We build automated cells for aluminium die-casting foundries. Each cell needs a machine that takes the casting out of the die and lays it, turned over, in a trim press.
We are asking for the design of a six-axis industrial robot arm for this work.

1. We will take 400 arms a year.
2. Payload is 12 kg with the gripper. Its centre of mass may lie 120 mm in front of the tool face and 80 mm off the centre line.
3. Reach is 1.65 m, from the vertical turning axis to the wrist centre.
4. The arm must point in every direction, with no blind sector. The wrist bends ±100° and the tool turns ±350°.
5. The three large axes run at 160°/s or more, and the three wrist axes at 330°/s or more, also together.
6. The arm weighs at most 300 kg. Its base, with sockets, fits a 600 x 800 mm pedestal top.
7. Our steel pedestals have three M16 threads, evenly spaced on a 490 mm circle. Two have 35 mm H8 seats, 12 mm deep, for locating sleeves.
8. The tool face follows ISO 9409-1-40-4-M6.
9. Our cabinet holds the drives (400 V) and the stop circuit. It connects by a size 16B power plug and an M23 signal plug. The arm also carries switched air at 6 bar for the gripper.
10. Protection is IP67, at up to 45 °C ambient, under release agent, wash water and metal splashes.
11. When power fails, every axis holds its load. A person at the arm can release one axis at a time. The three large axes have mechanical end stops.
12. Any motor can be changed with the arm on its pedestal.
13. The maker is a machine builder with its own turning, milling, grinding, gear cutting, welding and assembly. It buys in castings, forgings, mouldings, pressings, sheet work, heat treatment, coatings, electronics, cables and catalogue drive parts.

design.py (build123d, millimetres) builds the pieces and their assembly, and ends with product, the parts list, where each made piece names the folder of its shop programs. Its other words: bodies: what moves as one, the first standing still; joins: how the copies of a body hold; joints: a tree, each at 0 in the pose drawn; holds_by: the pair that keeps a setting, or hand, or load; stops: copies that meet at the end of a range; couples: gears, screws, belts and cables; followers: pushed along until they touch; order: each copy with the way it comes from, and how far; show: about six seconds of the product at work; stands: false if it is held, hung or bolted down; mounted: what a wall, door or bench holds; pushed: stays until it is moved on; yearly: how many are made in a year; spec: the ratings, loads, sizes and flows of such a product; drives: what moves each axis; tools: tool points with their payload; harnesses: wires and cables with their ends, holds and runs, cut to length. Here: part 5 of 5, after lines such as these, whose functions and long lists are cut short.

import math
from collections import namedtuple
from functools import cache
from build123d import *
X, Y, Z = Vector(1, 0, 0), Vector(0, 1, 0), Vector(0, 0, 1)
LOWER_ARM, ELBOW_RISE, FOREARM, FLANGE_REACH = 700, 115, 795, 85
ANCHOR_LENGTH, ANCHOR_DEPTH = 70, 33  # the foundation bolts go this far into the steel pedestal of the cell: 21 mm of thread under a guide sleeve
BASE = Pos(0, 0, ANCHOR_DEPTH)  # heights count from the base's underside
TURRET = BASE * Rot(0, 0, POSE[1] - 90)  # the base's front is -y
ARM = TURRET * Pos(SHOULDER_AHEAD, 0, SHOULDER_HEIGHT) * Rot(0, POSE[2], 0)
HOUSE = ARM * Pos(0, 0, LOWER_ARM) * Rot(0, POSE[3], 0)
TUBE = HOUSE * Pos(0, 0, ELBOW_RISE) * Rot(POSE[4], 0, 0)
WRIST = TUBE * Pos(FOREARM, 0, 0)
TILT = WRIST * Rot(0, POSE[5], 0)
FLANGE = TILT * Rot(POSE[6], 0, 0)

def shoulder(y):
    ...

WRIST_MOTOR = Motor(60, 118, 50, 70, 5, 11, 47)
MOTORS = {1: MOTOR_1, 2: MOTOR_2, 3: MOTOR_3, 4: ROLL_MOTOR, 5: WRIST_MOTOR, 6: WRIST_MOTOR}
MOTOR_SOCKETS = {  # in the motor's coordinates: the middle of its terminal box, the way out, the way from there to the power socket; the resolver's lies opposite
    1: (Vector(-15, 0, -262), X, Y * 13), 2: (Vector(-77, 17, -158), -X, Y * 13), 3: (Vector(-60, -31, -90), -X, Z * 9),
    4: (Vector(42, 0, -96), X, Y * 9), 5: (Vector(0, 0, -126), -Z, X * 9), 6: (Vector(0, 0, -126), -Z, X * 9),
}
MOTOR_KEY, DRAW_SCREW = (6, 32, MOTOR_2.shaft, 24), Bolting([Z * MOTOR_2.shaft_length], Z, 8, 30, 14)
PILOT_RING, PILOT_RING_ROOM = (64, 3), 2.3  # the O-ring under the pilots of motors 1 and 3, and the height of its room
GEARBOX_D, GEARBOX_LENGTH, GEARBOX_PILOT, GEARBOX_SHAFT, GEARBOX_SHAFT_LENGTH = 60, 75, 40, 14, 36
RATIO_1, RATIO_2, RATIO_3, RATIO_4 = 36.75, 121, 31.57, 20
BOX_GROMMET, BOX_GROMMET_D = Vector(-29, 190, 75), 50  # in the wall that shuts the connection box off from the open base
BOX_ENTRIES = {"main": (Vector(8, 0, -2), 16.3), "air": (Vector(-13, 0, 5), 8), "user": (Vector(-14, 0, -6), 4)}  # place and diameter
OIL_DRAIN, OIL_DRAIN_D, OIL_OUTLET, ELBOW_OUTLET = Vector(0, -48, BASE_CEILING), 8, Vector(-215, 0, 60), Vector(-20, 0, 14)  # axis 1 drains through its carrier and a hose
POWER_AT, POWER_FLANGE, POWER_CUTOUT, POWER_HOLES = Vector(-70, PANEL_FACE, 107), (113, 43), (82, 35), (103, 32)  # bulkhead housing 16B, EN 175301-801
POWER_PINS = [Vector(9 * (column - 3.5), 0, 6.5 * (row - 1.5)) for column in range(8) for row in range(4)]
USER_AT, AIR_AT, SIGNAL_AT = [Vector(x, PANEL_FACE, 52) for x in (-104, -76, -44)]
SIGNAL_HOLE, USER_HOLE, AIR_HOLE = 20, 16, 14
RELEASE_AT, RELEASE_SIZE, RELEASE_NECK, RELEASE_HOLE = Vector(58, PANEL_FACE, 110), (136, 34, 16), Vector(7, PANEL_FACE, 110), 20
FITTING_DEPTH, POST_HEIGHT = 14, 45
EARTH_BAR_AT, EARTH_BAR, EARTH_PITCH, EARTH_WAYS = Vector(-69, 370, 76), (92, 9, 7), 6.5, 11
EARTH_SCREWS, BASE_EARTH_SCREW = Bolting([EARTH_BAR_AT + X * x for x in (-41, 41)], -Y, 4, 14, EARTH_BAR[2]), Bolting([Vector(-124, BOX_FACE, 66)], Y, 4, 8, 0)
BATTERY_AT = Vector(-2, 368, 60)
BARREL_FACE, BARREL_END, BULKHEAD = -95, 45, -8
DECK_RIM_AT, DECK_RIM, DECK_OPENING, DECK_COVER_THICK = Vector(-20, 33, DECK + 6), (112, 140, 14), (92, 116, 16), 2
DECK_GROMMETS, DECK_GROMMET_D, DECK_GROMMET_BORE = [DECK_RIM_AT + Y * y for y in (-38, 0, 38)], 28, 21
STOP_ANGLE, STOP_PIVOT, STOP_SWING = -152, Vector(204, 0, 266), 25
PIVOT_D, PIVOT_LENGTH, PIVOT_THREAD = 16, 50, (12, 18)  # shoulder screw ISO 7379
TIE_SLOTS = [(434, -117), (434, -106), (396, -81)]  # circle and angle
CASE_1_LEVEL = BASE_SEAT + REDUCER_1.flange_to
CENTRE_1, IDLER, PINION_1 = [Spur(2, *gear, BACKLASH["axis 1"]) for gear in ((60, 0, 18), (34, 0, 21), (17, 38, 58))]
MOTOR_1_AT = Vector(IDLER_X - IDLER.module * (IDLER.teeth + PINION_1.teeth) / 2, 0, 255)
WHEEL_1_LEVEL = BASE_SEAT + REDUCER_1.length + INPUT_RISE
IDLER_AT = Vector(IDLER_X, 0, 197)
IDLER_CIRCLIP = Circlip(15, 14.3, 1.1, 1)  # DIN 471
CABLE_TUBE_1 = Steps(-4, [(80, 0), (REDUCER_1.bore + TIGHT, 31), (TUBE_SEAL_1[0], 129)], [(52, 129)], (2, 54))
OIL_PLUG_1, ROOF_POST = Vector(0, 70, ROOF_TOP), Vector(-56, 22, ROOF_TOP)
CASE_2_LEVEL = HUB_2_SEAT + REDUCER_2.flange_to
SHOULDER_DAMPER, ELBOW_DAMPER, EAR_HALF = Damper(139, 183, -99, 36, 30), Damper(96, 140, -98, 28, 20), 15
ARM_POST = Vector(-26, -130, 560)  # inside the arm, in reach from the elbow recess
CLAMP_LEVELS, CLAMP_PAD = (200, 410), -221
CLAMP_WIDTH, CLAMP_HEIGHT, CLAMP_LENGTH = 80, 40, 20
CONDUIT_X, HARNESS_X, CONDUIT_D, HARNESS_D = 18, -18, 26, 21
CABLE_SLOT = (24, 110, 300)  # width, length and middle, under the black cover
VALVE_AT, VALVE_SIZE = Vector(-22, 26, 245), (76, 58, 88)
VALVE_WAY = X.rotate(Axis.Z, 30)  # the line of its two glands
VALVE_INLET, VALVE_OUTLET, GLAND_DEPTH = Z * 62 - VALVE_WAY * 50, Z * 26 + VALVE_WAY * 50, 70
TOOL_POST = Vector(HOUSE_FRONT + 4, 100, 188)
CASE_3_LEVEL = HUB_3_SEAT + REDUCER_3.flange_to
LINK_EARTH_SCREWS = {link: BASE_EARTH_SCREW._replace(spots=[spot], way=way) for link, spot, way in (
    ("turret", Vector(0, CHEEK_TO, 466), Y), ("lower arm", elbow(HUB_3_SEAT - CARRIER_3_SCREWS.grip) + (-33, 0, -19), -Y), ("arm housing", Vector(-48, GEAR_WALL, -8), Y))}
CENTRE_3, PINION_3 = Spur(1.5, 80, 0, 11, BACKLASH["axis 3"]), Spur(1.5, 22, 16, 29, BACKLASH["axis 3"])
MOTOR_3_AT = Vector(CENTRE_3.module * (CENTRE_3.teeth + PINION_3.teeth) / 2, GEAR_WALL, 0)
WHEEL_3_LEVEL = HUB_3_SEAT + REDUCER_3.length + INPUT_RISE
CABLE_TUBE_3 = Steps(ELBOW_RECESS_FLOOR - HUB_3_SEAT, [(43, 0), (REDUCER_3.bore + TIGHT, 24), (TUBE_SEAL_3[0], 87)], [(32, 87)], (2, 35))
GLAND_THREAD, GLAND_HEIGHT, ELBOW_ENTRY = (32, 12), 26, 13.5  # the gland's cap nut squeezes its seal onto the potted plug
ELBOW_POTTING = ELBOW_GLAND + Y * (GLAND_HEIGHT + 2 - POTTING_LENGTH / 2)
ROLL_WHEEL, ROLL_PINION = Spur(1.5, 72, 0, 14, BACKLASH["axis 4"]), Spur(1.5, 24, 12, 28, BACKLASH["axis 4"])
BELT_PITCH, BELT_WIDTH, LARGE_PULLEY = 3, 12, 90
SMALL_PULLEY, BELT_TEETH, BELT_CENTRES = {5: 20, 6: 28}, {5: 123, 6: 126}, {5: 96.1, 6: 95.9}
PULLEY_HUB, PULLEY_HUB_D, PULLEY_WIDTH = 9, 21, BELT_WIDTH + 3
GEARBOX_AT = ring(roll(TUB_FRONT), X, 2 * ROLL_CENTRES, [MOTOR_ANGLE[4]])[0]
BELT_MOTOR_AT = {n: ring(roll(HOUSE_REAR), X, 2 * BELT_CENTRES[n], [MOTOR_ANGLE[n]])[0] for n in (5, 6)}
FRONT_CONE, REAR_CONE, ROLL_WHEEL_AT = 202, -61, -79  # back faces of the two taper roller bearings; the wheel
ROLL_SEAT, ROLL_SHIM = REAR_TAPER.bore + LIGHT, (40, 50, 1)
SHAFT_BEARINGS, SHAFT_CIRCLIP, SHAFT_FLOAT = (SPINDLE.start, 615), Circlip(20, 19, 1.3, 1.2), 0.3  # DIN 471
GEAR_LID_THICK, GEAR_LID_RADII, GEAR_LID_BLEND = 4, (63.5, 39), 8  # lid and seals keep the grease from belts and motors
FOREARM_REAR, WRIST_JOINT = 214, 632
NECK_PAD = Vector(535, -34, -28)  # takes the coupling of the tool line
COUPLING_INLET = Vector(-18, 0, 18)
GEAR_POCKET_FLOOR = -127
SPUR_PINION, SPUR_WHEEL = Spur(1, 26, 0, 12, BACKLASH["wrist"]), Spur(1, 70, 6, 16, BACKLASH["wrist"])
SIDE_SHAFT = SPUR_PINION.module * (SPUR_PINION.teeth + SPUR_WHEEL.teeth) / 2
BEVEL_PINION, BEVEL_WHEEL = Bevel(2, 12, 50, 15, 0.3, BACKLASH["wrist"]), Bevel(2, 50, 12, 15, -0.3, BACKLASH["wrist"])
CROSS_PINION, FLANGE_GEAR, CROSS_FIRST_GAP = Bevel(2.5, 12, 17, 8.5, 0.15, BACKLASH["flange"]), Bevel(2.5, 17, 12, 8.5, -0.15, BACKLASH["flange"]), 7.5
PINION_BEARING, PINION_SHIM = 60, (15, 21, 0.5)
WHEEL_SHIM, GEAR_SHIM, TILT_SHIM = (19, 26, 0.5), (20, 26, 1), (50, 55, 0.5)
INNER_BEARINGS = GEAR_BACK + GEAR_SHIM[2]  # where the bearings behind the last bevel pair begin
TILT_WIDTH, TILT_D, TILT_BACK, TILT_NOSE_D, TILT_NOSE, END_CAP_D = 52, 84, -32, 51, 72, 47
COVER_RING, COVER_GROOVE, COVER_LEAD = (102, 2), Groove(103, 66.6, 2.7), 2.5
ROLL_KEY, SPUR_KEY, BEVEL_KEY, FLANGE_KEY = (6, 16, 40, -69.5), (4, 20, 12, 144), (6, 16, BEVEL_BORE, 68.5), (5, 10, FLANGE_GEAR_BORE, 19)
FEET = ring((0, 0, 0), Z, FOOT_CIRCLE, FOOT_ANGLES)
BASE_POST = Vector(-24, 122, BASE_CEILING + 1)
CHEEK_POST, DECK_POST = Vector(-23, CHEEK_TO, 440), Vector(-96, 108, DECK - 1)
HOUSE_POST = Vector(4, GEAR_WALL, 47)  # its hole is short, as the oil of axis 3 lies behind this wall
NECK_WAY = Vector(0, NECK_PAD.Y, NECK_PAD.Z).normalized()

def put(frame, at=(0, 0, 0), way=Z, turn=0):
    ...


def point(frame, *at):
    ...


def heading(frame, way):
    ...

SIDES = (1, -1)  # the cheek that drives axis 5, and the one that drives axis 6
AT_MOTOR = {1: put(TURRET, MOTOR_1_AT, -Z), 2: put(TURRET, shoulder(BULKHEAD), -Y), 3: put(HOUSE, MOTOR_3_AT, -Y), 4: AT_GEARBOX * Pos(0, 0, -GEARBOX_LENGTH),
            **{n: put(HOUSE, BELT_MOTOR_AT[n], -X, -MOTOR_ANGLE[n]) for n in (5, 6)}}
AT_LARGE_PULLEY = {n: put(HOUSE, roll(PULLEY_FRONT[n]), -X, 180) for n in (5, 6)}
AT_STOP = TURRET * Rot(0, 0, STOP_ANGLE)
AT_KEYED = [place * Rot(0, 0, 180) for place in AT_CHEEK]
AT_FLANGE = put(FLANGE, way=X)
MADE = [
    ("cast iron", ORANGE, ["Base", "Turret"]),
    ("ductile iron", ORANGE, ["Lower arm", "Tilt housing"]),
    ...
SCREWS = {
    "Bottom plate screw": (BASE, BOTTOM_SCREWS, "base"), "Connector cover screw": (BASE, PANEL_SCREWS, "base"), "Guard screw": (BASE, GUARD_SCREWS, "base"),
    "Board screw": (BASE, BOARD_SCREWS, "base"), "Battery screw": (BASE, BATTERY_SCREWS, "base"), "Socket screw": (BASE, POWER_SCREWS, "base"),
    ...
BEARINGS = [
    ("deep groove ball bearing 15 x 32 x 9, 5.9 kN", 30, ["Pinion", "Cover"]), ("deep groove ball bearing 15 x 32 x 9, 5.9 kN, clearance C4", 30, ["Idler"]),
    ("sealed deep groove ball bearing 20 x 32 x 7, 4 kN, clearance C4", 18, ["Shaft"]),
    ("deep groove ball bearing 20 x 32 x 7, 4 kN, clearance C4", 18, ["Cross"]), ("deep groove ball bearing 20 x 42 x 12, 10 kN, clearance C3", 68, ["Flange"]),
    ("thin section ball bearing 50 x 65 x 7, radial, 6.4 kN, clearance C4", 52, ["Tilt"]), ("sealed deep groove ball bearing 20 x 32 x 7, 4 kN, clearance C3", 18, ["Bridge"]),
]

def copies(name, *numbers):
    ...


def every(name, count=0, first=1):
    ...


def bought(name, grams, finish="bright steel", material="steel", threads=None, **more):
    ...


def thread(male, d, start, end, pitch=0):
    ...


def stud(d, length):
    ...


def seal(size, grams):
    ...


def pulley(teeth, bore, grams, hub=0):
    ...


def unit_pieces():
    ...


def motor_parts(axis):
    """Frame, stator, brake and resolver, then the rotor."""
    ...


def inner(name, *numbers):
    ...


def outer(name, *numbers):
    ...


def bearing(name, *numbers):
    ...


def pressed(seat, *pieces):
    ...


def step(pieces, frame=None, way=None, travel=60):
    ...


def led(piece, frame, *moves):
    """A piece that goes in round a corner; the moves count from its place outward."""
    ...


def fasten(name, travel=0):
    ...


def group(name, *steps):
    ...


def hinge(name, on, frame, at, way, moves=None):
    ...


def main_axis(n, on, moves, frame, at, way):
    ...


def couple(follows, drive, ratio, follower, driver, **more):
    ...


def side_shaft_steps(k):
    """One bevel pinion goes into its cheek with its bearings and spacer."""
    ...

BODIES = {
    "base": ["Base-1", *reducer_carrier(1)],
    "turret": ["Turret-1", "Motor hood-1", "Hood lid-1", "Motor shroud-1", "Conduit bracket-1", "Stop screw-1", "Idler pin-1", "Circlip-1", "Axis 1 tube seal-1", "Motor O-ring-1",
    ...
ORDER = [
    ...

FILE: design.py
    step("Inner drive shaft-1", TUBE, X, 850), step("Inner shaft seal-1", TUBE, X), step("Thrust washer-2", TUBE, X), step("Turn spur pinion-1", TUBE, X),
    group("gear lid", step("Gear lid-1"), step(["Lid seal-1", "Grease nipple-1", "Relief valve-2"], HOUSE, -X), step("Pinion bridge-1", HOUSE, X), fasten("Bridge screw")),
    step("@gear lid", HOUSE, -X), fasten("Gear lid screw"),
    # The belt motors go in, and are changed, through the side opening, with the motor plate in place.
    led("@motor 6", HOUSE, X * 83, Vector(0, 20, -63), Y * 130), led("@motor 5", HOUSE, X * 83, Vector(0, 10, 8), Y * 130), fasten("Belt motor screw"),
    # The belts are endless: each is looped over its pulleys, and tightened by shifting its motor before the screws are drawn up
    step("Outer shaft pulley-1", HOUSE, -X), step("Pulley set screw-3", AT_LARGE_PULLEY[5], X, 40), {"put": ["Axis 5 belt-1"], "in_place": "wound"},
    step("Thrust washer-1", HOUSE, -X), step("Inner shaft pulley-1", HOUSE, -X), step("Pulley set screw-4", AT_LARGE_PULLEY[6], X, 45), {"put": ["Axis 6 belt-1"], "in_place": "wound"},
    # Wrist
    group("tilt housing", step("Tilt housing-1"), step(bearing("Flange", 2), TILT, X), step("Flange seal-1", TILT, X),
          step("Tool flange-1", TILT, X, 90), step("Flange spacer-1", TILT, -X, 90), step(bearing("Flange", 1), TILT, -X, 90), step("Gear shim-2", TILT, -X, 90), led("Flange key-1", AT_FLANGE, X * 4, -Z * 70),
          step("Flange gear-1", TILT, -X, 90), step("Wheel end screw-2", TILT, -X, 90), step("Tilt end cap-1", TILT, -X)),
    # The cross bearing is pressed into its trunnion by the outer ring, and then onto its shaft by the inner ring, with a sleeve through the trunnion's bore.
    group("turn trunnion", step("Turn trunnion-1"), step(bearing("Cross", 1), TILT, Y)),
    # The tilt shims are gauged with slip-fit bearings. Each trunnion then takes its shim, its bearing and, over a mounting cone, its seal.
    # In the wrist, a sleeve on the bearing's outer ring presses bearing and seal home together.
    group("cross shaft", step("Cross shaft-1"), step("Gear shim-1", TILT, -Y, 90), step("@turn trunnion", TILT, -Y, 90), step("Tilt shim-2", TILT, Y),
          step(bearing("Tilt", 2), TILT, Y), step("Tilt seal-2", TILT, Y), step("Cross spacer-1", TILT, -Y, 90), step("Shim-2", TILT, -Y), step("Bevel key-2", AT_KEYED[1], X, 20)),
    group("bend trunnion", step("Bend trunnion-1"), step("Tilt shim-1", TILT, -Y), step(bearing("Tilt", 1), TILT, -Y), step("Tilt seal-1", TILT, -Y),
          step("Shim-1", TILT, Y), step("Bevel key-1", AT_KEYED[0], X, 20)),
    # The O-rings are oiled and stretched into the covers' grooves.
    group("bend cover", step("Bend cover-1"), step("Cover O-ring-1", WRIST, -Y, 20)), group("turn cover", step("Turn cover-1"), step("Cover O-ring-2", WRIST, Y, 20)),
    group("wrist", step("Wrist housing-1"), *side_shaft_steps(1), *side_shaft_steps(2), step(every("Retainer screw", 4), WRIST, -X),
          step(every("Wrist spur wheel", 2), WRIST, -X), step(every("Gear end screw", 2), WRIST, -X),
          step("@tilt housing", WRIST, X, 130), step("@bend trunnion", WRIST, Y), step("@cross shaft", WRIST, -Y, 90),
          *[s for k, side in enumerate(SIDES, 1) for s in (step(every("Trunnion screw", 6, 6 * k - 5), WRIST, Y * side), step(f"Bevel wheel-{k}", WRIST, Y * side))],
          step("Wheel end screw-1", WRIST, Y), step("@bend cover", WRIST, Y), step(every("Wrist cover screw", 6), WRIST, Y),
          step("Wheel spacer-1", WRIST, -Y), step(bearing("Cover", 1), WRIST, -Y), step("@turn cover", WRIST, -Y), step(every("Wrist cover screw", 6, 7), WRIST, -Y),
          step("Oil plug-8", WRIST, -Y), step("Oil plug-9", WRIST, -Z)),
    step("@wrist", TUBE, X), fasten("Wrist screw"), step("Tool coupling-1", TUBE, NECK_WAY),
    # Electrics, then the covers
    group("connector cover", step("Connector cover-1"), step(["Power socket-1", "Signal socket-1", "User socket-1", "Air inlet-1"], BASE, Y), fasten("Socket screw"),
          step(["Brake release unit-1", *every("Brake release button", 6)], BASE, Y), fasten("Release unit screw"),
          step(["Measurement board-1", "Backup battery-1", "Earth bar-1"], BASE, -Y), fasten("Board screw"), fasten("Battery screw"), fasten("Earth screw")),
    fasten("Base earth screw"), step("Tie post-5", HOUSE, X, 20), step("Valve box-1", HOUSE, Z), fasten("Valve box screw"), led("Deck cover-1", TURRET, Z * 8, Y * 150), step(every("Clamp half", 2), ARM, -Y),
    step("Base grommet-1", BASE, Y, 200), {"put": ["Base potting-1", "Elbow potting-1"], "in_place": "poured"},
    step(every("Deck grommet", 3), TURRET, -X, 25), led("Deck cover-2", TURRET, -X * 6, Z * 8, Y * 150), fasten("Deck cover screw"),
    step("Connector gasket-1", BASE, Y), step("@connector cover", BASE, Y), fasten("Connector cover screw"),
    step(copies("Clamp half", 3, 4), ARM, -Y), step(every("Conduit strap", 2), ARM, -Y), fasten("Strap screw"), step("Cable cover-1", ARM, -Y), fasten("Cable cover screw"),
    step("Rear gasket-1", HOUSE, -X), step("Rear cover-1", HOUSE, -X), fasten("Rear cover screw"),
    step("Side gasket-1", HOUSE, Y), step("Side cover-1", HOUSE, Y), fasten("Side cover screw"),
    step("Hood lid-1", TURRET, Z), fasten("Lid screw"), step("Bottom plate-1", BASE, -Z), fasten("Bottom plate screw"), step("Cable guard-1", BASE, Y), fasten("Guard screw"),
    *[led(f"Foundation {name}-{k}", BASE, Z * 70, foot) for name in ("washer", "bolt") for k, foot in enumerate(FEET, 1)],
]

# ---- Wiring
# The cabinet holds the six drives, the brake output and the two-channel stop circuit, which cuts motor power and drops the brakes.
# Motor phases: 400 V from the drives, by the power socket; 4.5 A (13 A peak) on axes 1 and 2, 2.5 A (7.5 A) on 3, 1.2 A (3.6 A) on 4 to 6.
# Brakes: 24 V, 2.9 A in all, from the cabinet's brake output. Each passes its own button of the release unit, whose other contact has a steady 24 V.
# The phases fill five columns of the power socket, the 24 V lines the last two. Its leading earth contact feeds the earth bar, and that the motors, the base and the first three links.
# Measurement board: 24 V, 0.2 A and RS-422 by the signal socket. It excites the six resolvers with 4 V at 10 kHz, reads them, and earths their screens.
# With the cabinet off it pulses them and keeps the turn counts on 0.1 mA from the battery: three years.
# Gripper valve: 24 V, 0.1 A by the user socket, and air at 6 bar, in the outer conduit.
SIGNAL_NETS = ["+24V", "GND", "TX_P", "TX_N", "RX_P", "RX_N"]
RESOLVER_PLUGS = {"J2": (1, 2), "J3": (3, 4, 5, 6)}
MOTOR_WIRES = {1: (18, 4.5, 0.7), 2: (18, 4.5, 0.8), 3: (20, 2.5, 0.5), 4: (22, 1.2, 0.3), 5: (22, 1.2, 0.3), 6: (22, 1.2, 0.3)}  # AWG, phase and brake current
COLOURS = ["red", "black", "yellow", "green", "white", "blue", "clear"]


def resolver_nets(axis):
    return [f"EXC{1 + (axis > 3)}", "GND", f"SIN{axis}", "VMID", f"COS{axis}", "VMID", "SCREEN"]


def end(on, by, frame, at, out, row=None, **more):
    return {"on": on, "by": by, "at": point(frame, at), "out": heading(frame, out), **({"row": heading(frame, row)} if row else {}), **more}


def hold(frame, at, along, **how):
    return {**how, "at": point(frame, at), "along": heading(frame, along)}


def via(frame, *spots):
    return [point(frame, spot) for spot in spots]


def clamp_hold(k, x):
    return hold(ARM, (x, CLAMP_PAD - CLAMP_HEIGHT / 2, CLAMP_LEVELS[k]), Z, by=f"Clamp half-{k + 3}")


def box_entry(name):
    return hold(BASE, BOX_GROMMET + BOX_ENTRIES[name][0], -Y, by="Base potting-1" if name == "main" else "Base grommet-1")


def motor_ends(n):
    at, out, row = MOTOR_SOCKETS[n]
    kinds = ("M17 7", "M12 8") if n < 3 else ("Mini-Fit 2x3", "Micro-Fit 2x4")
    return {f"{name}{n}": end(motor_parts(n)[0], kind, AT_MOTOR[n], at + row * side, out, row, keyed=f"coding key {n}")
            for name, kind, side in zip(("motor", "resolver"), kinds, (1, -1))}


def motor_wires(n):
    gauge, amps, brake = MOTOR_WIRES[n]
    wires = [(f"{phase}{n}", f"power.{3 * n - 2 + k}", gauge, colour, amps) for k, (phase, colour) in enumerate(zip("UVW", ("black", "brown", "grey")))]
    wires += [("PE", f"earth.{n}", gauge, "green-yellow", 0), ("BRAKE_0V", f"power.{24 + n}", 22, "blue", brake), (f"BRAKE{n}", f"release.{n + 2}", 22, "red", brake)]
    return [[net, start, f"motor{n}.{pin}", f"AWG{size} PTFE flex 600 V {colour}", load] for pin, (net, start, size, colour, load) in enumerate(wires, 1)]


def hose(start, finish, d=8):
    return {"kind": "PU hose", "d": d, "from": start, "to": finish}


POWER_BACK = POWER_AT - Y * 16
MAIN_HARNESS = {
    "name": "Main harness", "after": "Clamp half-1",
    "ends": {
        "power": end("Power socket-1", "ferrule", BASE, POWER_BACK, -Y, amps=16,
                     pins={**{str(k): point(BASE, POWER_BACK + p) for k, p in enumerate(POWER_PINS, 1)}, "PE": point(BASE, POWER_BACK - X * 37)}),
        "release": end("Brake release unit-1", "JST PHD 8", BASE, RELEASE_NECK - Y * FITTING_DEPTH, -Y, X),
        "earth": end("Earth bar-1", "ferrule", BASE, EARTH_BAR_AT - Y * EARTH_BAR[2], -Y, X, pitch=EARTH_PITCH),
        "frame": end("Base earth screw-1", "ring M4", BASE, BASE_EARTH_SCREW.spots[0], Z, Y),
        **{f"link{k}": end(f"Link earth screw-{k}", "ring M4", frame, screw.spots[0], out, screw.way)
           for k, (frame, screw, out) in enumerate(zip((TURRET, ARM, HOUSE), LINK_EARTH_SCREWS.values(), (Z, (0.5, 0, -0.87), Z)), 1)},
        **{ref: {"board": "Measurement board-1", "ref": ref} for ref in RESOLVER_PLUGS},
        **{name: plug for n in MOTORS for name, plug in motor_ends(n).items()},
    },
    "holds": {
        "box": hold(BASE, (-35, 240, 78), (0.3, -1, 0)), "entry": box_entry("main"),
        "base": hold(BASE, (-8, BASE_POST.Y, 68), -Y, tie="Tie post-1"),
        "cheek": hold(TURRET, CHEEK_POST + (-17, 38, 0), Z, tie="Tie post-2"),
        "shroud": hold(TURRET, (-38, 140, 420), (0.1, 0.3, 1)), "roof": hold(TURRET, ROOF_POST + (15, 0, 20), -Y, tie="Tie post-7"),
        "port": hold(TURRET, (31, -196, 290), (0.6, -0.8, 0), tie="Conduit bracket-1"),
        "arm": clamp_hold(0, HARNESS_X), "beam": hold(ARM, ARM_POST + (15, -38, 0), Z, tie="Tie post-6"), "gland": hold(HOUSE, ELBOW_POTTING, Y, by="Elbow potting-1"),
        "elbow": hold(HOUSE, (-42, 108, 46), -Y), "post": hold(HOUSE, HOUSE_POST + (0, 39, 15), (1, -0.2, 0), tie="Tie post-4"),
        "wrist": hold(HOUSE, (75, 46, 80), X),
    },
    "runs": [
        *[{"via": [start, length, "box"], "cover": "ties"} for start, length in (("power", 175), ("release", 175), ("earth", 175), ("frame", 185), ("J2", 225), ("J3", 225))],
        {"via": ["box", 53, "entry"], "cover": "ties"}, {"via": ["entry", 72, "base"], "cover": "sleeve"},
        # Outside the sealed rooms every wire lies in a silicone-coated glass sleeve or a conduit. Along axes 1 and 3 the wires are greased in it, so that each turns by itself.
        # The whole harness twists along axis 1 up to the cheek; only from there does the arm's branch turn down to the cable port.
        {"via": ["base", 505, *via(BASE, (-4, 40, 58), (0, 0, 110)), *via(TURRET, (-6, -6, 240), DECK_GROMMETS[0]), "cheek"], "cover": "sleeve"},
        *[{"via": ["cheek", length, name], "cover": "sleeve"} for name, length in (("motor1", 120), ("resolver1", 130), ("link1", 85))],
        {"via": ["cheek", 300, *via(TURRET, (-52, 30, 485), (-52, 72, 430), (-48, 108, 380)), "shroud"], "cover": "sleeve"},
        *[{"via": ["shroud", length, name], "cover": "sleeve"} for name, length in (("motor2", 90), ("resolver2", 85))],
        {"via": ["cheek", 365, *via(TURRET, (-28, 30, 490), (-20, 71, 440), DECK_GROMMETS[2]), "roof", 236, *via(TURRET, (-28, -70, 270), (8, -150, 276)), "port"], "cover": "sleeve"},
        {"via": ["port", 450, *via(TURRET, (90, -228, 315), (160, -238, 395)), "arm"], "cover": "conduit 15"},
        {"via": ["arm", 390, *via(ARM, (-18, -236, 265), (-18, -190, 340)), "beam", 465, *via(ARM, (0, -190, 660), (0, -150, 699)), *via(HOUSE, (0, -70, 0)), "gland"], "cover": "sleeve"},
        {"via": ["beam", 130, *via(ARM, (-20, -142, 640)), "link2"], "cover": "sleeve"},
        {"via": ["gland", 150, *via(HOUSE, (-20, 180, 24), (-38, 145, 47)), "elbow", 120, *via(HOUSE, (-40, 50, 54)), "post", 85, "wrist"], "cover": "ties"},
        *[["elbow", length, *via(HOUSE, (-48, y, 0)), f"{name}3"] for name, length, y in (("motor", 140, 64), ("resolver", 130, 78))], ["elbow", 145, *via(HOUSE, (-52, 20, 30)), "link3"],
        *[{"via": ["wrist", length, *via(HOUSE, *spots), f"{name}{n}"], **({"cover": "sleeve"} if name == "motor" else {})}
          for n, lengths, spots in ((4, (210, 220), [(135, 70, 105), (130, 95, 160)]), (5, (165, 195), [(115, 58, 84), (108, 92, 98)]), (6, (185, 185), [(115, 50, 108), (108, 66, 165)]))
          for name, length in zip(("motor", "resolver"), lengths)],
    ],
    "wires": [*[wire for n in MOTORS for wire in motor_wires(n)], ["+24V_RELEASE", "power.31", "release.1", "AWG22 PTFE flex 600 V orange", 2.9],
              ["BRAKE_OUT", "power.32", "release.2", "AWG22 PTFE flex 600 V red", 2.9],
              ["PE", "power.PE", "earth.7", "2.5 mm2 green-yellow"], ["PE", "earth.8", "frame.1", "2.5 mm2 green-yellow"],
              *[["PE", f"earth.{8 + k}", f"link{k}.1", "AWG16 PTFE flex 600 V green-yellow"] for k in (1, 2, 3)]],
    "cables": [{"kind": "6x0.08 screened robot cable, twisted pairs", "d": 4.3, "from": ref, "to": f"resolver{n}",
                "cores": [[net, str(7 * k + pin), str(pin), COLOURS[pin - 1], 0.01] for pin, net in enumerate(resolver_nets(n), 1)]}
               for ref, axes in RESOLVER_PLUGS.items() for k, n in enumerate(axes)],
}
BOARD_HARNESSES = [
    {"name": name, "after": "Earth screw-1", "ends": {"a": start, "b": {"board": "Measurement board-1", "ref": ref}}, "runs": [{"via": ["a", length, "b"], "cover": "twisted"}],
     "wires": [[net, f"a.{pin}", f"b.{pin}", f"AWG24 {COLOURS[pin - 1]}", 0.2] for pin, net in enumerate(nets, 1)]}
    for name, start, ref, nets, length in (
        ("Signal lead", end("Signal socket-1", "solder", BASE, SIGNAL_AT - Y * FITTING_DEPTH, -Y, Z, pitch=2.5), "J1", SIGNAL_NETS, 110),
        ("Battery lead", end("Backup battery-1", "lead", BASE, BATTERY_AT - Y * 18, -Y, Z, pitch=2), "J4", ["VBAT", "GND"], 80))]
VALVE, GLAND_FLOOR = HOUSE * Pos(VALVE_AT), VALVE_INLET + VALVE_WAY * GLAND_DEPTH
# The outer conduits are cut for the moves of the cell; toward the far ends of axes 2 to 4 they bend tighter than is good for a long life.
USER_HARNESS = {
    "name": "User harness", "after": "Clamp half-1",
    "ends": {
        "air": end("Air inlet-1", "fitting", BASE, AIR_AT - Y * FITTING_DEPTH, -Y), "user": end("User socket-1", "solder", BASE, USER_AT - Y * FITTING_DEPTH, -Y, X, pitch=2.5),
        "valve": end("Valve box-1", "fitting", VALVE, GLAND_FLOOR - Z * 3, -VALVE_WAY), "coil": end("Valve box-1", "screw", VALVE, GLAND_FLOOR + Z * 6, -VALVE_WAY, Z, pitch=2.5),
    },
    "holds": {
        "air entry": box_entry("air"), "user entry": box_entry("user"),
        "base": hold(BASE, (-38, BASE_POST.Y, 80), (0.2, -1, 0), tie="Tie post-1"),
        "deck": hold(TURRET, (-96, 129, 324), -X, tie="Tie post-3"),
        **{f"tie{k}": hold(TURRET * Rot(0, 0, angle), (237, 0, 297), Y, tie="Conduit bracket-1") for k, (_, angle) in enumerate(TIE_SLOTS[:2])},
        "lower": clamp_hold(0, CONDUIT_X), "upper": clamp_hold(1, CONDUIT_X),
        "gland": hold(VALVE, VALVE_INLET + VALVE_WAY * 8, VALVE_WAY, by="Valve box-1"),
    },
    "runs": [
        ["air", 236, "air entry", 69, "base"], ["user", 242, "user entry", 72, "base"],
        {"via": ["base", 760, *via(BASE, (-30, 30, 50), (-8, -14, 70), (-8, -12, 130)),
                 *via(TURRET, (-4, 14, 240), DECK_GROMMETS[1], (-22, 40, 390), (-30, 110, 400), (-45, 129, 335)), "deck"], "cover": "sleeve"},
        {"via": ["deck", 490, *via(TURRET, (-209, 108, 330), (-236, 6, 330), (-221, -106, 330)), "tie0", 46, "tie1",
                 578, *via(TURRET, (13, -250, 266), (100, -250, 280), (156, -246, 328), (191, -242, 383), (228, -241, 472)), "lower", 211, "upper",
                 900, *via(ARM, (2, -246, 513), (-42, -267, 607), (-102, -282, 715), (-152, -258, 822)), *via(HOUSE, (-200, -206, 182), (-170, -110, 265)), "gland"], "cover": "conduit 19"},
        ["gland", 63, "valve"], ["gland", 63, "coil"],
    ],
    "cables": [hose("air", "valve"), {"kind": "2x0.25 robot cable", "d": 4, "from": "user", "to": "coil", "cores": [["GRIP", "1", "1", "brown", 0.1], ["GRIP_0V", "3", "2", "blue", 0.1]]}],
}
TOOL_HARNESS = {
    "name": "Tool line",
    "ends": {"valve": end("Valve box-1", "fitting", VALVE, VALVE_OUTLET - VALVE_WAY * 30, VALVE_WAY), "tool": end("Tool coupling-1", "fitting", put(TUBE, NECK_PAD, NECK_WAY), COUPLING_INLET, -X)},
    "holds": {"nose": hold(HOUSE, TOOL_POST + (32, 13, 13.5), (1, -0.7, -0.05), tie="Tie post-5")},
    "runs": [{"via": ["valve", 305, *via(HOUSE, (80, 122, 256), (150, 138, 222)), "nose",
                      760, *via(HOUSE, (280, 30, 215), (312, -45, 195), (285, -100, 90), (225, -90, 10), (205, -60, -45), (270, -15, -50), (380, 10, -5)), "tool"], "cover": "conduit 16"}],
    "cables": [hose("valve", "tool")],
}
DRAIN_HARNESS = {
    "name": "Oil drain", "after": "Oil outlet-1",
    "ends": {"elbow": end("Drain elbow-1", "fitting", put(BASE, OIL_DRAIN, -Z), ELBOW_OUTLET, -X), "outlet": end("Oil outlet-1", "fitting", BASE, OIL_OUTLET + X * FITTING_DEPTH, X)},
    "runs": [["elbow", 200, "outlet"]],
    "cables": [hose("elbow", "outlet", 10)],
}

product = {
    "name": "Six-axis industrial robot arm, foundry version, 12 kg at 1.65 m",
    "yearly": 400,
    "pieces": {
        **{name: {"folder": name.lower().replace(" ", "_"), "material": material, "finish": finish} for material, finish, names in MADE for name in names},
        **{name: {"bought": f"ISO4762 M{bolting.size}x{bolting.length}"} for name, (_, bolting, _) in SCREWS.items()},
        **{f"{name} bearing {part} ring": bought(size, grams / 2, "ground steel") for size, grams, names in BEARINGS for name in names for part in ("inner", "outer")},
        **{f"Front roll bearing {part}": bought("taper roller bearing 30210, 50 x 90 x 21.75", grams) for part, grams in (("cone", 362), ("cup", 178))},
        **{f"Rear roll bearing {part}": bought("taper roller bearing 32008, 40 x 68 x 19", grams) for part, grams in (("cone", 180), ("cup", 90))},
        **unit_pieces(),
        "Wrist cover screw": {"bought": "ISO4762 M4x14"}, "Trunnion screw": {"bought": "ISO4762 M4x30"}, "Damper screw": {"bought": "ISO4762 M6x20"},
        "Link earth screw": {"bought": "ISO4762 M4x8"}, "Pinion set screw": {"bought": "ISO4026 M5x5"}, "Pulley set screw": {"bought": "ISO4026 M4x5"},
        "Foundation bolt": {"bought": f"ISO4017 M16x{ANCHOR_LENGTH}", "finish": "blackened steel"}, "Foundation washer": {"bought": "ISO7089 M16"},
        "Plate dowel": {"bought": "ISO2338 5x16"}, "Wrist dowel": {"bought": "ISO2338 6x16"},
        **{name: bought(f"socket cap screw M{size}x{length} with captive washer {washer}, thread lock", size, threads=stud(size, length))
           for name, size, length, washer in (("Wheel end screw", 6, 12, 24), ("Gear end screw", 5, 10, 15), ("Retainer screw", 4, 8, 12))},
        **{f"{name} key": bought(f"parallel key DIN 6885 A {key[0]} x {key[0]} x {key[1]}", key[0] ** 2 * key[1] / 140)
           for name, key in (("Motor", MOTOR_KEY), ("Roll", ROLL_KEY), ("Spur", SPUR_KEY), ("Bevel", BEVEL_KEY), ("Flange", FLANGE_KEY))},
        "Locknut": bought("bearing locknut KM8, M40 x 1.5, self-locking", 85, threads=[thread(False, 40, Z * 0, Z * 9, 1.5)]),
        "Needle bearing": bought("needle bearing HK1012-2RS, 10 x 14 x 12, sealed", 4.3),
        "Thrust washer": bought("plain bronze thrust washer 10 x 22 x 1", 2.6, "bronze", "bronze"),
        **{name: bought(f"external retaining ring for a {size.shaft} mm shaft, {size.thick} thick", grams, "blackened steel", "spring steel", flexible=True)
           for name, size, grams in (("Circlip", IDLER_CIRCLIP, 0.7), ("Shaft circlip", SHAFT_CIRCLIP, 1.3))},
        **{name: bought("shim ring DIN 988, {} x {} x {}".format(*size), grams)
           for name, size, grams in (("Shim", WHEEL_SHIM, 1), ("Gear shim", GEAR_SHIM, 1.7), ("Tilt shim", TILT_SHIM, 1.6), ("Pinion shim", PINION_SHIM, 0.7), ("Roll shim", ROLL_SHIM, 5.5))},
        "Axis 1 tube seal": seal("58 x 80 x 8", 37), "Axis 3 tube seal": seal("38 x 52 x 7", 14), "Roll seal": seal("60 x 90 x 8", 55), "Nose seal": seal("48 x 72 x 8", 35), "Inner shaft seal": seal("10 x 18 x 4", 2),
        "Shaft seal": seal("20 x 32 x 7", 8), "Tilt seal": seal("50 x 62 x 7", 16), "Flange seal": seal("25 x 42 x 7", 14), "Lid seal": seal("20 x 28 x 4", 3), "Hub seal": seal("45 x 62 x 7", 20),
        "Tilt end cap": bought(f"rubber-covered sealing end cap {END_CAP_D} x 7", 18, "black rubber", "rubber FKM"),
        "Cover O-ring": {"bought": "ORING {}x{}".format(*COVER_RING)}, "Motor O-ring": {"bought": "ORING {}x{}".format(*PILOT_RING)},
        "Oil plug": bought("screw plug M10 with collar seal, hexagon socket 5", 7.3, "zinc steel", threads=stud(10, 8)),
        "Grease nipple": bought("cone grease nipple DIN 71412 A, M6", 2.5, "zinc steel", threads=stud(6, GEAR_LID_THICK)),
        "Relief valve": bought("grease relief fitting M6, opens at 0.3 bar", 4, "zinc steel", threads=stud(6, 5)),
        "Drain elbow": bought("swivel elbow fitting for 10 mm hose, M10", 35, "nickel", "brass", stud(10, 8)),
        "Oil outlet": bought("capped oil drain valve for 10 mm hose, M14 x 1.5", 40, "nickel", "brass", stud(AIR_HOLE, FITTING_DEPTH)),
        "Stop screw": bought(f"socket shoulder screw ISO 7379, {PIVOT_D} x {PIVOT_LENGTH}, M12", 130, "blackened steel",
                             threads=[thread(True, PIVOT_THREAD[0], Z * -PIVOT_LENGTH, Z * -(PIVOT_LENGTH + PIVOT_THREAD[1]))]),
        **{name: bought(f"polyurethane stop buffer on a steel plate, {d.outer - d.inner} x {d.width} x {d.thick}, 92 Shore A", grams, "black rubber", "rubber PU")
           for name, d, grams in (("Shoulder damper", SHOULDER_DAMPER, 80), ("Elbow damper", ELBOW_DAMPER, 50))},
        "Base grommet": bought(f"split cable entry grommet {BOX_GROMMET_D}, IP67", 35, "black rubber", "rubber NBR"),
        "Deck grommet": bought(f"split cable grommet for a {DECK_GROMMET_D} mm hole in {DECK_COVER_THICK} mm sheet", 5, "black rubber", "rubber FKM"),
        "Slot grommet": bought("oblong edge grommet for a {} x {} slot".format(*CABLE_SLOT), 12, "black rubber", "rubber NBR"),
        "Elbow gland": bought("split cable gland M32 x 1.5 for 18 to 25 mm, with O-ring, IP68", 90, "nickel", "brass", stud(*GLAND_THREAD)),
        **{name: bought("two-part polyurethane potting resin", grams, "black rubber", "rubber PU") for name, grams in (("Base potting", 7), ("Elbow potting", 6))},

        **{name: bought(f"push-in cable bush for a {tube.inside[0][0]} mm bore", grams, "black plastic", "PA6") for name, tube, grams in (("Tube bush", CABLE_TUBE_1, 8), ("Elbow bush", CABLE_TUBE_3, 5))},
        "Tie post": bought(f"hexagon standoff M8 x {POST_HEIGHT}, male end", 50, "zinc steel", threads=stud(8, 8)),
        "Tool coupling": bought("self-closing quick coupling for 8 mm hose, with conduit gland and M8 foot", 110, "nickel", "brass", stud(8, 8)),
        "Clamp half": bought("twin pipe clamp body, 26 and 21 mm", 14, "black plastic", "PP"),
        **{f"Motor {n} pulley": pulley(SMALL_PULLEY[n], WRIST_MOTOR.shaft, grams, PULLEY_HUB_D) for n, grams in ((5, 14), (6, 25))},
        "Outer shaft pulley": pulley(LARGE_PULLEY, 20, 215), "Inner shaft pulley": pulley(LARGE_PULLEY, 10, 225),
        **{f"Axis {n} belt": bought(f"timing belt GT3 3MGT, 3 mm pitch, {BELT_WIDTH} wide, endless, {BELT_PITCH * teeth} long, {teeth} teeth", 12, "black rubber", "rubber", flexible=True)
           for n, teeth in BELT_TEETH.items()},
        "Power socket": bought("heavy-duty bulkhead socket, size 16B, 32 crimp contacts and leading earth, 16 A, 500 V, with gasket", 260, "grey paint", "aluminium"),
        "Earth bar": bought(f"earth terminal bar, {EARTH_WAYS} ways, to 4 mm2", 45, "brass", "brass"),
        "Signal socket": bought("M23 signal socket, 12 pins, M20 x 1.5, IP67", 50, "nickel", "brass", stud(SIGNAL_HOLE, FITTING_DEPTH)),
        "User socket": bought("M12 socket, 8 pins, M16 x 1.5, IP67", 25, "nickel", "brass", stud(USER_HOLE, FITTING_DEPTH)),
        "Air inlet": bought("push-in bulkhead fitting for 8 mm hose, M14 x 1.5", 22, "nickel", "brass", stud(AIR_HOLE, FITTING_DEPTH)),
        **{name: bought("brake release unit: six recessed changeover push buttons, 24 V 3 A, with suppressors and gasket, IP67", grams, finish, material)
           for name, grams, finish, material in (("Brake release unit", 130, "grey paint", "aluminium"), ("Brake release button", 2.5, "stainless steel", "stainless steel"))},
        "Backup battery": bought("primary lithium back-up battery pack 3.6 V, 2.6 Ah, protected, in a screw-on case", 30, "black plastic", "ABS"),
        "Valve box": bought("gripper valve box, 3/2 solenoid valve 24 V 2 W, with conduit glands, IP67", 700, "#8d948f paint", "aluminium"),
    },
    "bodies": {body: pieces + [copy for name in SCREWS if SCREWS[name][2] == body for copy in every(name)] for body, pieces in BODIES.items()},
    # Pinions and keyed output gears go on warm; those on bought shafts are drawn on by the centre thread, so that no bearing takes the force.
    # Seals, end cap and the small dowels are drawn without the oversize that holds them
    "joins": [
        *pressed("Base-1", *every("Guide sleeve", 2)), *pressed("Turret-1", "Idler pin-1", "Axis 1 tube seal-1"), *pressed("Idler gear-1", *outer("Idler", 1, 2)),
        *pressed("Reducer 1 carrier-1", "Axis 1 cable tube-1"), *pressed("Axis 1 cable tube-1", "Tube bush-1"), *pressed("Reducer 3 carrier-1", "Axis 3 cable tube-1"),
        *pressed("Axis 3 cable tube-1", "Elbow bush-1"),
        *pressed("Motor 1 rotor-1", "Axis 1 pinion-1"), *pressed("Motor 3 rotor-1", "Axis 3 pinion-1"),
        *pressed("Axis 4 gearbox output-1", "Roll pinion-1"),
        ["Base grommet-1", "Base-1", "snap"], ["Slot grommet-1", "Lower arm-1", "snap"], ["Base potting-1", "Base grommet-1", "glue"], ["Elbow potting-1", "Elbow gland-1", "clamp"],
        *pressed("Arm housing-1", "Axis 3 tube seal-1", "Roll seal-1", "Nose seal-1", "Front roll bearing cup-1", *every("Plate dowel", 2)),
        *pressed("Motor plate-1", "Rear roll bearing cup-1", "Hub seal-1"), *pressed("Gear lid-1", "Lid seal-1"), *pressed("Roll pinion-1", *inner("Bridge", 1)),
        *pressed("Spindle-1", "Roll wheel-1", "Front roll bearing cone-1", "Rear roll bearing cone-1", *outer("Shaft", 1)), *pressed("Forearm-1", "Shaft seal-1", *outer("Shaft", 2), *every("Wrist dowel", 2)),
        *pressed("Outer drive shaft-1", "Bend spur pinion-1", *every("Needle bearing", 4), *inner("Shaft", 1, 2)), *pressed("Inner drive shaft-1", "Turn spur pinion-1"),
        *pressed("Bend spur pinion-1", "Inner shaft seal-1"), *pressed("Wrist housing-1", *every("Tilt seal", 2), *outer("Tilt", 1, 2)),
        *pressed("Bend trunnion-1", "Bevel wheel-1"), *pressed("Turn trunnion-1", *outer("Cross", 1)),
        *pressed("Cross shaft-1", "Bevel wheel-2", *inner("Cross", 1), *inner("Cover", 1)),
        *pressed("Tilt housing-1", "Flange seal-1", "Tilt end cap-1", *outer("Flange", 1, 2)), *pressed("Tool flange-1", "Flange gear-1"),
    ],
    "joints": [
        main_axis(1, "base", "turret", BASE, Z * CASE_1_LEVEL, Z), main_axis(2, "turret", "lower arm", ARM, Y * CASE_2_LEVEL, Y),
        main_axis(3, "lower arm", "arm housing", HOUSE, Y * CASE_3_LEVEL, Y), main_axis(4, "arm housing", "forearm", TUBE, X * FRONT_CONE, X),
        main_axis(5, "forearm", "tilt housing", WRIST, Y * 0, Y), main_axis(6, "tilt housing", "flange", TILT, X * 50, X),
        hinge("input 1", "turret", TURRET, Z * WHEEL_1_LEVEL, Z), hinge("idler", "turret", TURRET, IDLER_AT, Z), hinge("rotor 1", "turret", TURRET, MOTOR_1_AT, Z),
        hinge("rotor 2", "turret", TURRET, shoulder(BULKHEAD), Y),
        hinge("input 3", "arm housing", HOUSE, Y * WHEEL_3_LEVEL, Y), hinge("rotor 3", "arm housing", HOUSE, MOTOR_3_AT, Y),
        hinge("roll pinion", "arm housing", HOUSE, GEARBOX_AT, X), hinge("rotor 4", "arm housing", HOUSE, GEARBOX_AT + X * GEARBOX_LENGTH, X),
        *[hinge(f"rotor {n}", "arm housing", HOUSE, BELT_MOTOR_AT[n], X) for n in (5, 6)],
        hinge("outer shaft", "forearm", TUBE, X * WRIST_JOINT, X), hinge("inner shaft", "forearm", TUBE, X * WRIST_JOINT, X),
        hinge("side shaft 5", "forearm", WRIST, Vector(GEAR_POCKET_FLOOR, SIDE_SHAFT, 0), X), hinge("side shaft 6", "forearm", WRIST, Vector(GEAR_POCKET_FLOOR, -SIDE_SHAFT, 0), X),
        hinge("cross shaft", "tilt housing", WRIST, -Y * INNER_BEARINGS, Y),
        {**hinge("stop pin", "turret", AT_STOP, STOP_PIVOT, X), "range": [-STOP_SWING, STOP_SWING], "holds_by": "load"},
    ],
    "followers": [{"joint": "stop pin", "between": ["Stop pin-1", "Base-1"], "pushed": True}],
    "stops": [{"joint": "stop pin", "at": side * STOP_SWING, "between": ["Stop pin-1", "Turret-1"]} for side in SIDES],
    "couples": [
        couple("input 1", "axis 1", -RATIO_1, "Reducer 1 input-1", "Reducer 1 carrier-1", unit=True),
        couple("idler", "input 1", -CENTRE_1.teeth / IDLER.teeth, "Idler gear-1", "Axis 1 centre wheel-1"),
        couple("rotor 1", "idler", -IDLER.teeth / PINION_1.teeth, "Axis 1 pinion-1", "Idler gear-1"),
        couple("rotor 2", "axis 2", RATIO_2, "Reducer 2 input-1", "Reducer 2 carrier-1", unit=True),
        couple("input 3", "axis 3", -RATIO_3, "Reducer 3 input-1", "Reducer 3 carrier-1", unit=True),
        couple("rotor 3", "input 3", -CENTRE_3.teeth / PINION_3.teeth, "Axis 3 pinion-1", "Axis 3 centre wheel-1"),
        couple("roll pinion", "axis 4", -ROLL_WHEEL.teeth / ROLL_PINION.teeth, "Roll pinion-1", "Roll wheel-1"),
        couple("rotor 4", "roll pinion", RATIO_4, "Axis 4 gearbox input-1", "Axis 4 gearbox output-1", unit=True),
        # The wrist is a differential: motors 5 and 6 also turn with axis 4, and motor 6 with axis 5, and the controller adds these turns.
        couple("side shaft 5", "axis 5", BEVEL_WHEEL.teeth / BEVEL_PINION.teeth, "Bevel pinion-1", "Bevel wheel-1"),
        couple("outer shaft", "side shaft 5", -SPUR_WHEEL.teeth / SPUR_PINION.teeth, "Bend spur pinion-1", "Wrist spur wheel-1"),
        couple("rotor 5", "outer shaft", LARGE_PULLEY / SMALL_PULLEY[5], "Motor 5 pulley-1", "Outer shaft pulley-1", belt="Axis 5 belt-1"),
        couple("cross shaft", "axis 6", FLANGE_GEAR.teeth / CROSS_PINION.teeth, "Cross shaft-1", "Flange gear-1"),
        couple("side shaft 6", "cross shaft", -BEVEL_WHEEL.teeth / BEVEL_PINION.teeth, "Bevel pinion-2", "Bevel wheel-2"),
        couple("inner shaft", "side shaft 6", -SPUR_WHEEL.teeth / SPUR_PINION.teeth, "Turn spur pinion-1", "Wrist spur wheel-2"),
        couple("rotor 6", "inner shaft", LARGE_PULLEY / SMALL_PULLEY[6], "Motor 6 pulley-1", "Inner shaft pulley-1", belt="Axis 6 belt-1"),
    ],
    # On axes 3 to 6 the controller holds the peak to what the gears bear.
    "drives": [{"joint": f"axis {n}", "by": [motor_parts(n)[1], motor_parts(n)[-1]], "rated": rated, "peak": peak, "speed": speed, "brake": True, **({"with": f"axis {n - 1}"} if n > 4 else {})}
               for n, rated, peak, speed in ((1, 660, 1900, 180), (2, 970, 2900, 180), (3, 290, 660, 185), (4, 60, 130, 385), (5, 35, 60, 400), (6, 12, 25, 500))],
    "tools": [{"on": "Tool flange-1", "at": point(FLANGE, X * FLANGE_REACH), "payload_kg": 12}],
    "order": ORDER,
    "harnesses": [MAIN_HARNESS, *BOARD_HARNESSES, USER_HARNESS, TOOL_HARNESS, DRAIN_HARNESS],
    "show": [{"move": {f"axis {n}": angle for n, angle in enumerate(angles, 1)}, "seconds": seconds} for angles, seconds in (
        ((0, -35, -15, -50, 50, 0), 1), ((-110, -45, -30, -50, 100, 180), 1.4), ((-190, 15, -25, -50, 70, 300), 1.3), ((-120, -40, -60, 110, -40, -120), 1.3), ((0, 0, 0, 0, 0, 0), 1.4))],
    "stands": False,
    "mounted": ["Base-1", *every("Foundation bolt", 3)],
    # Sealed are the gear cases, the motors, the connection box and the upper arm; base, turret, shroud and lower arm drain, and the wires in them are sheathed.
    "spec": {"grams": 272000, "ip": 67, "ambient": 45, "mates": [["Tool flange-1", "PCD 40"], ["Base-1", "PCD 490"]]},
}
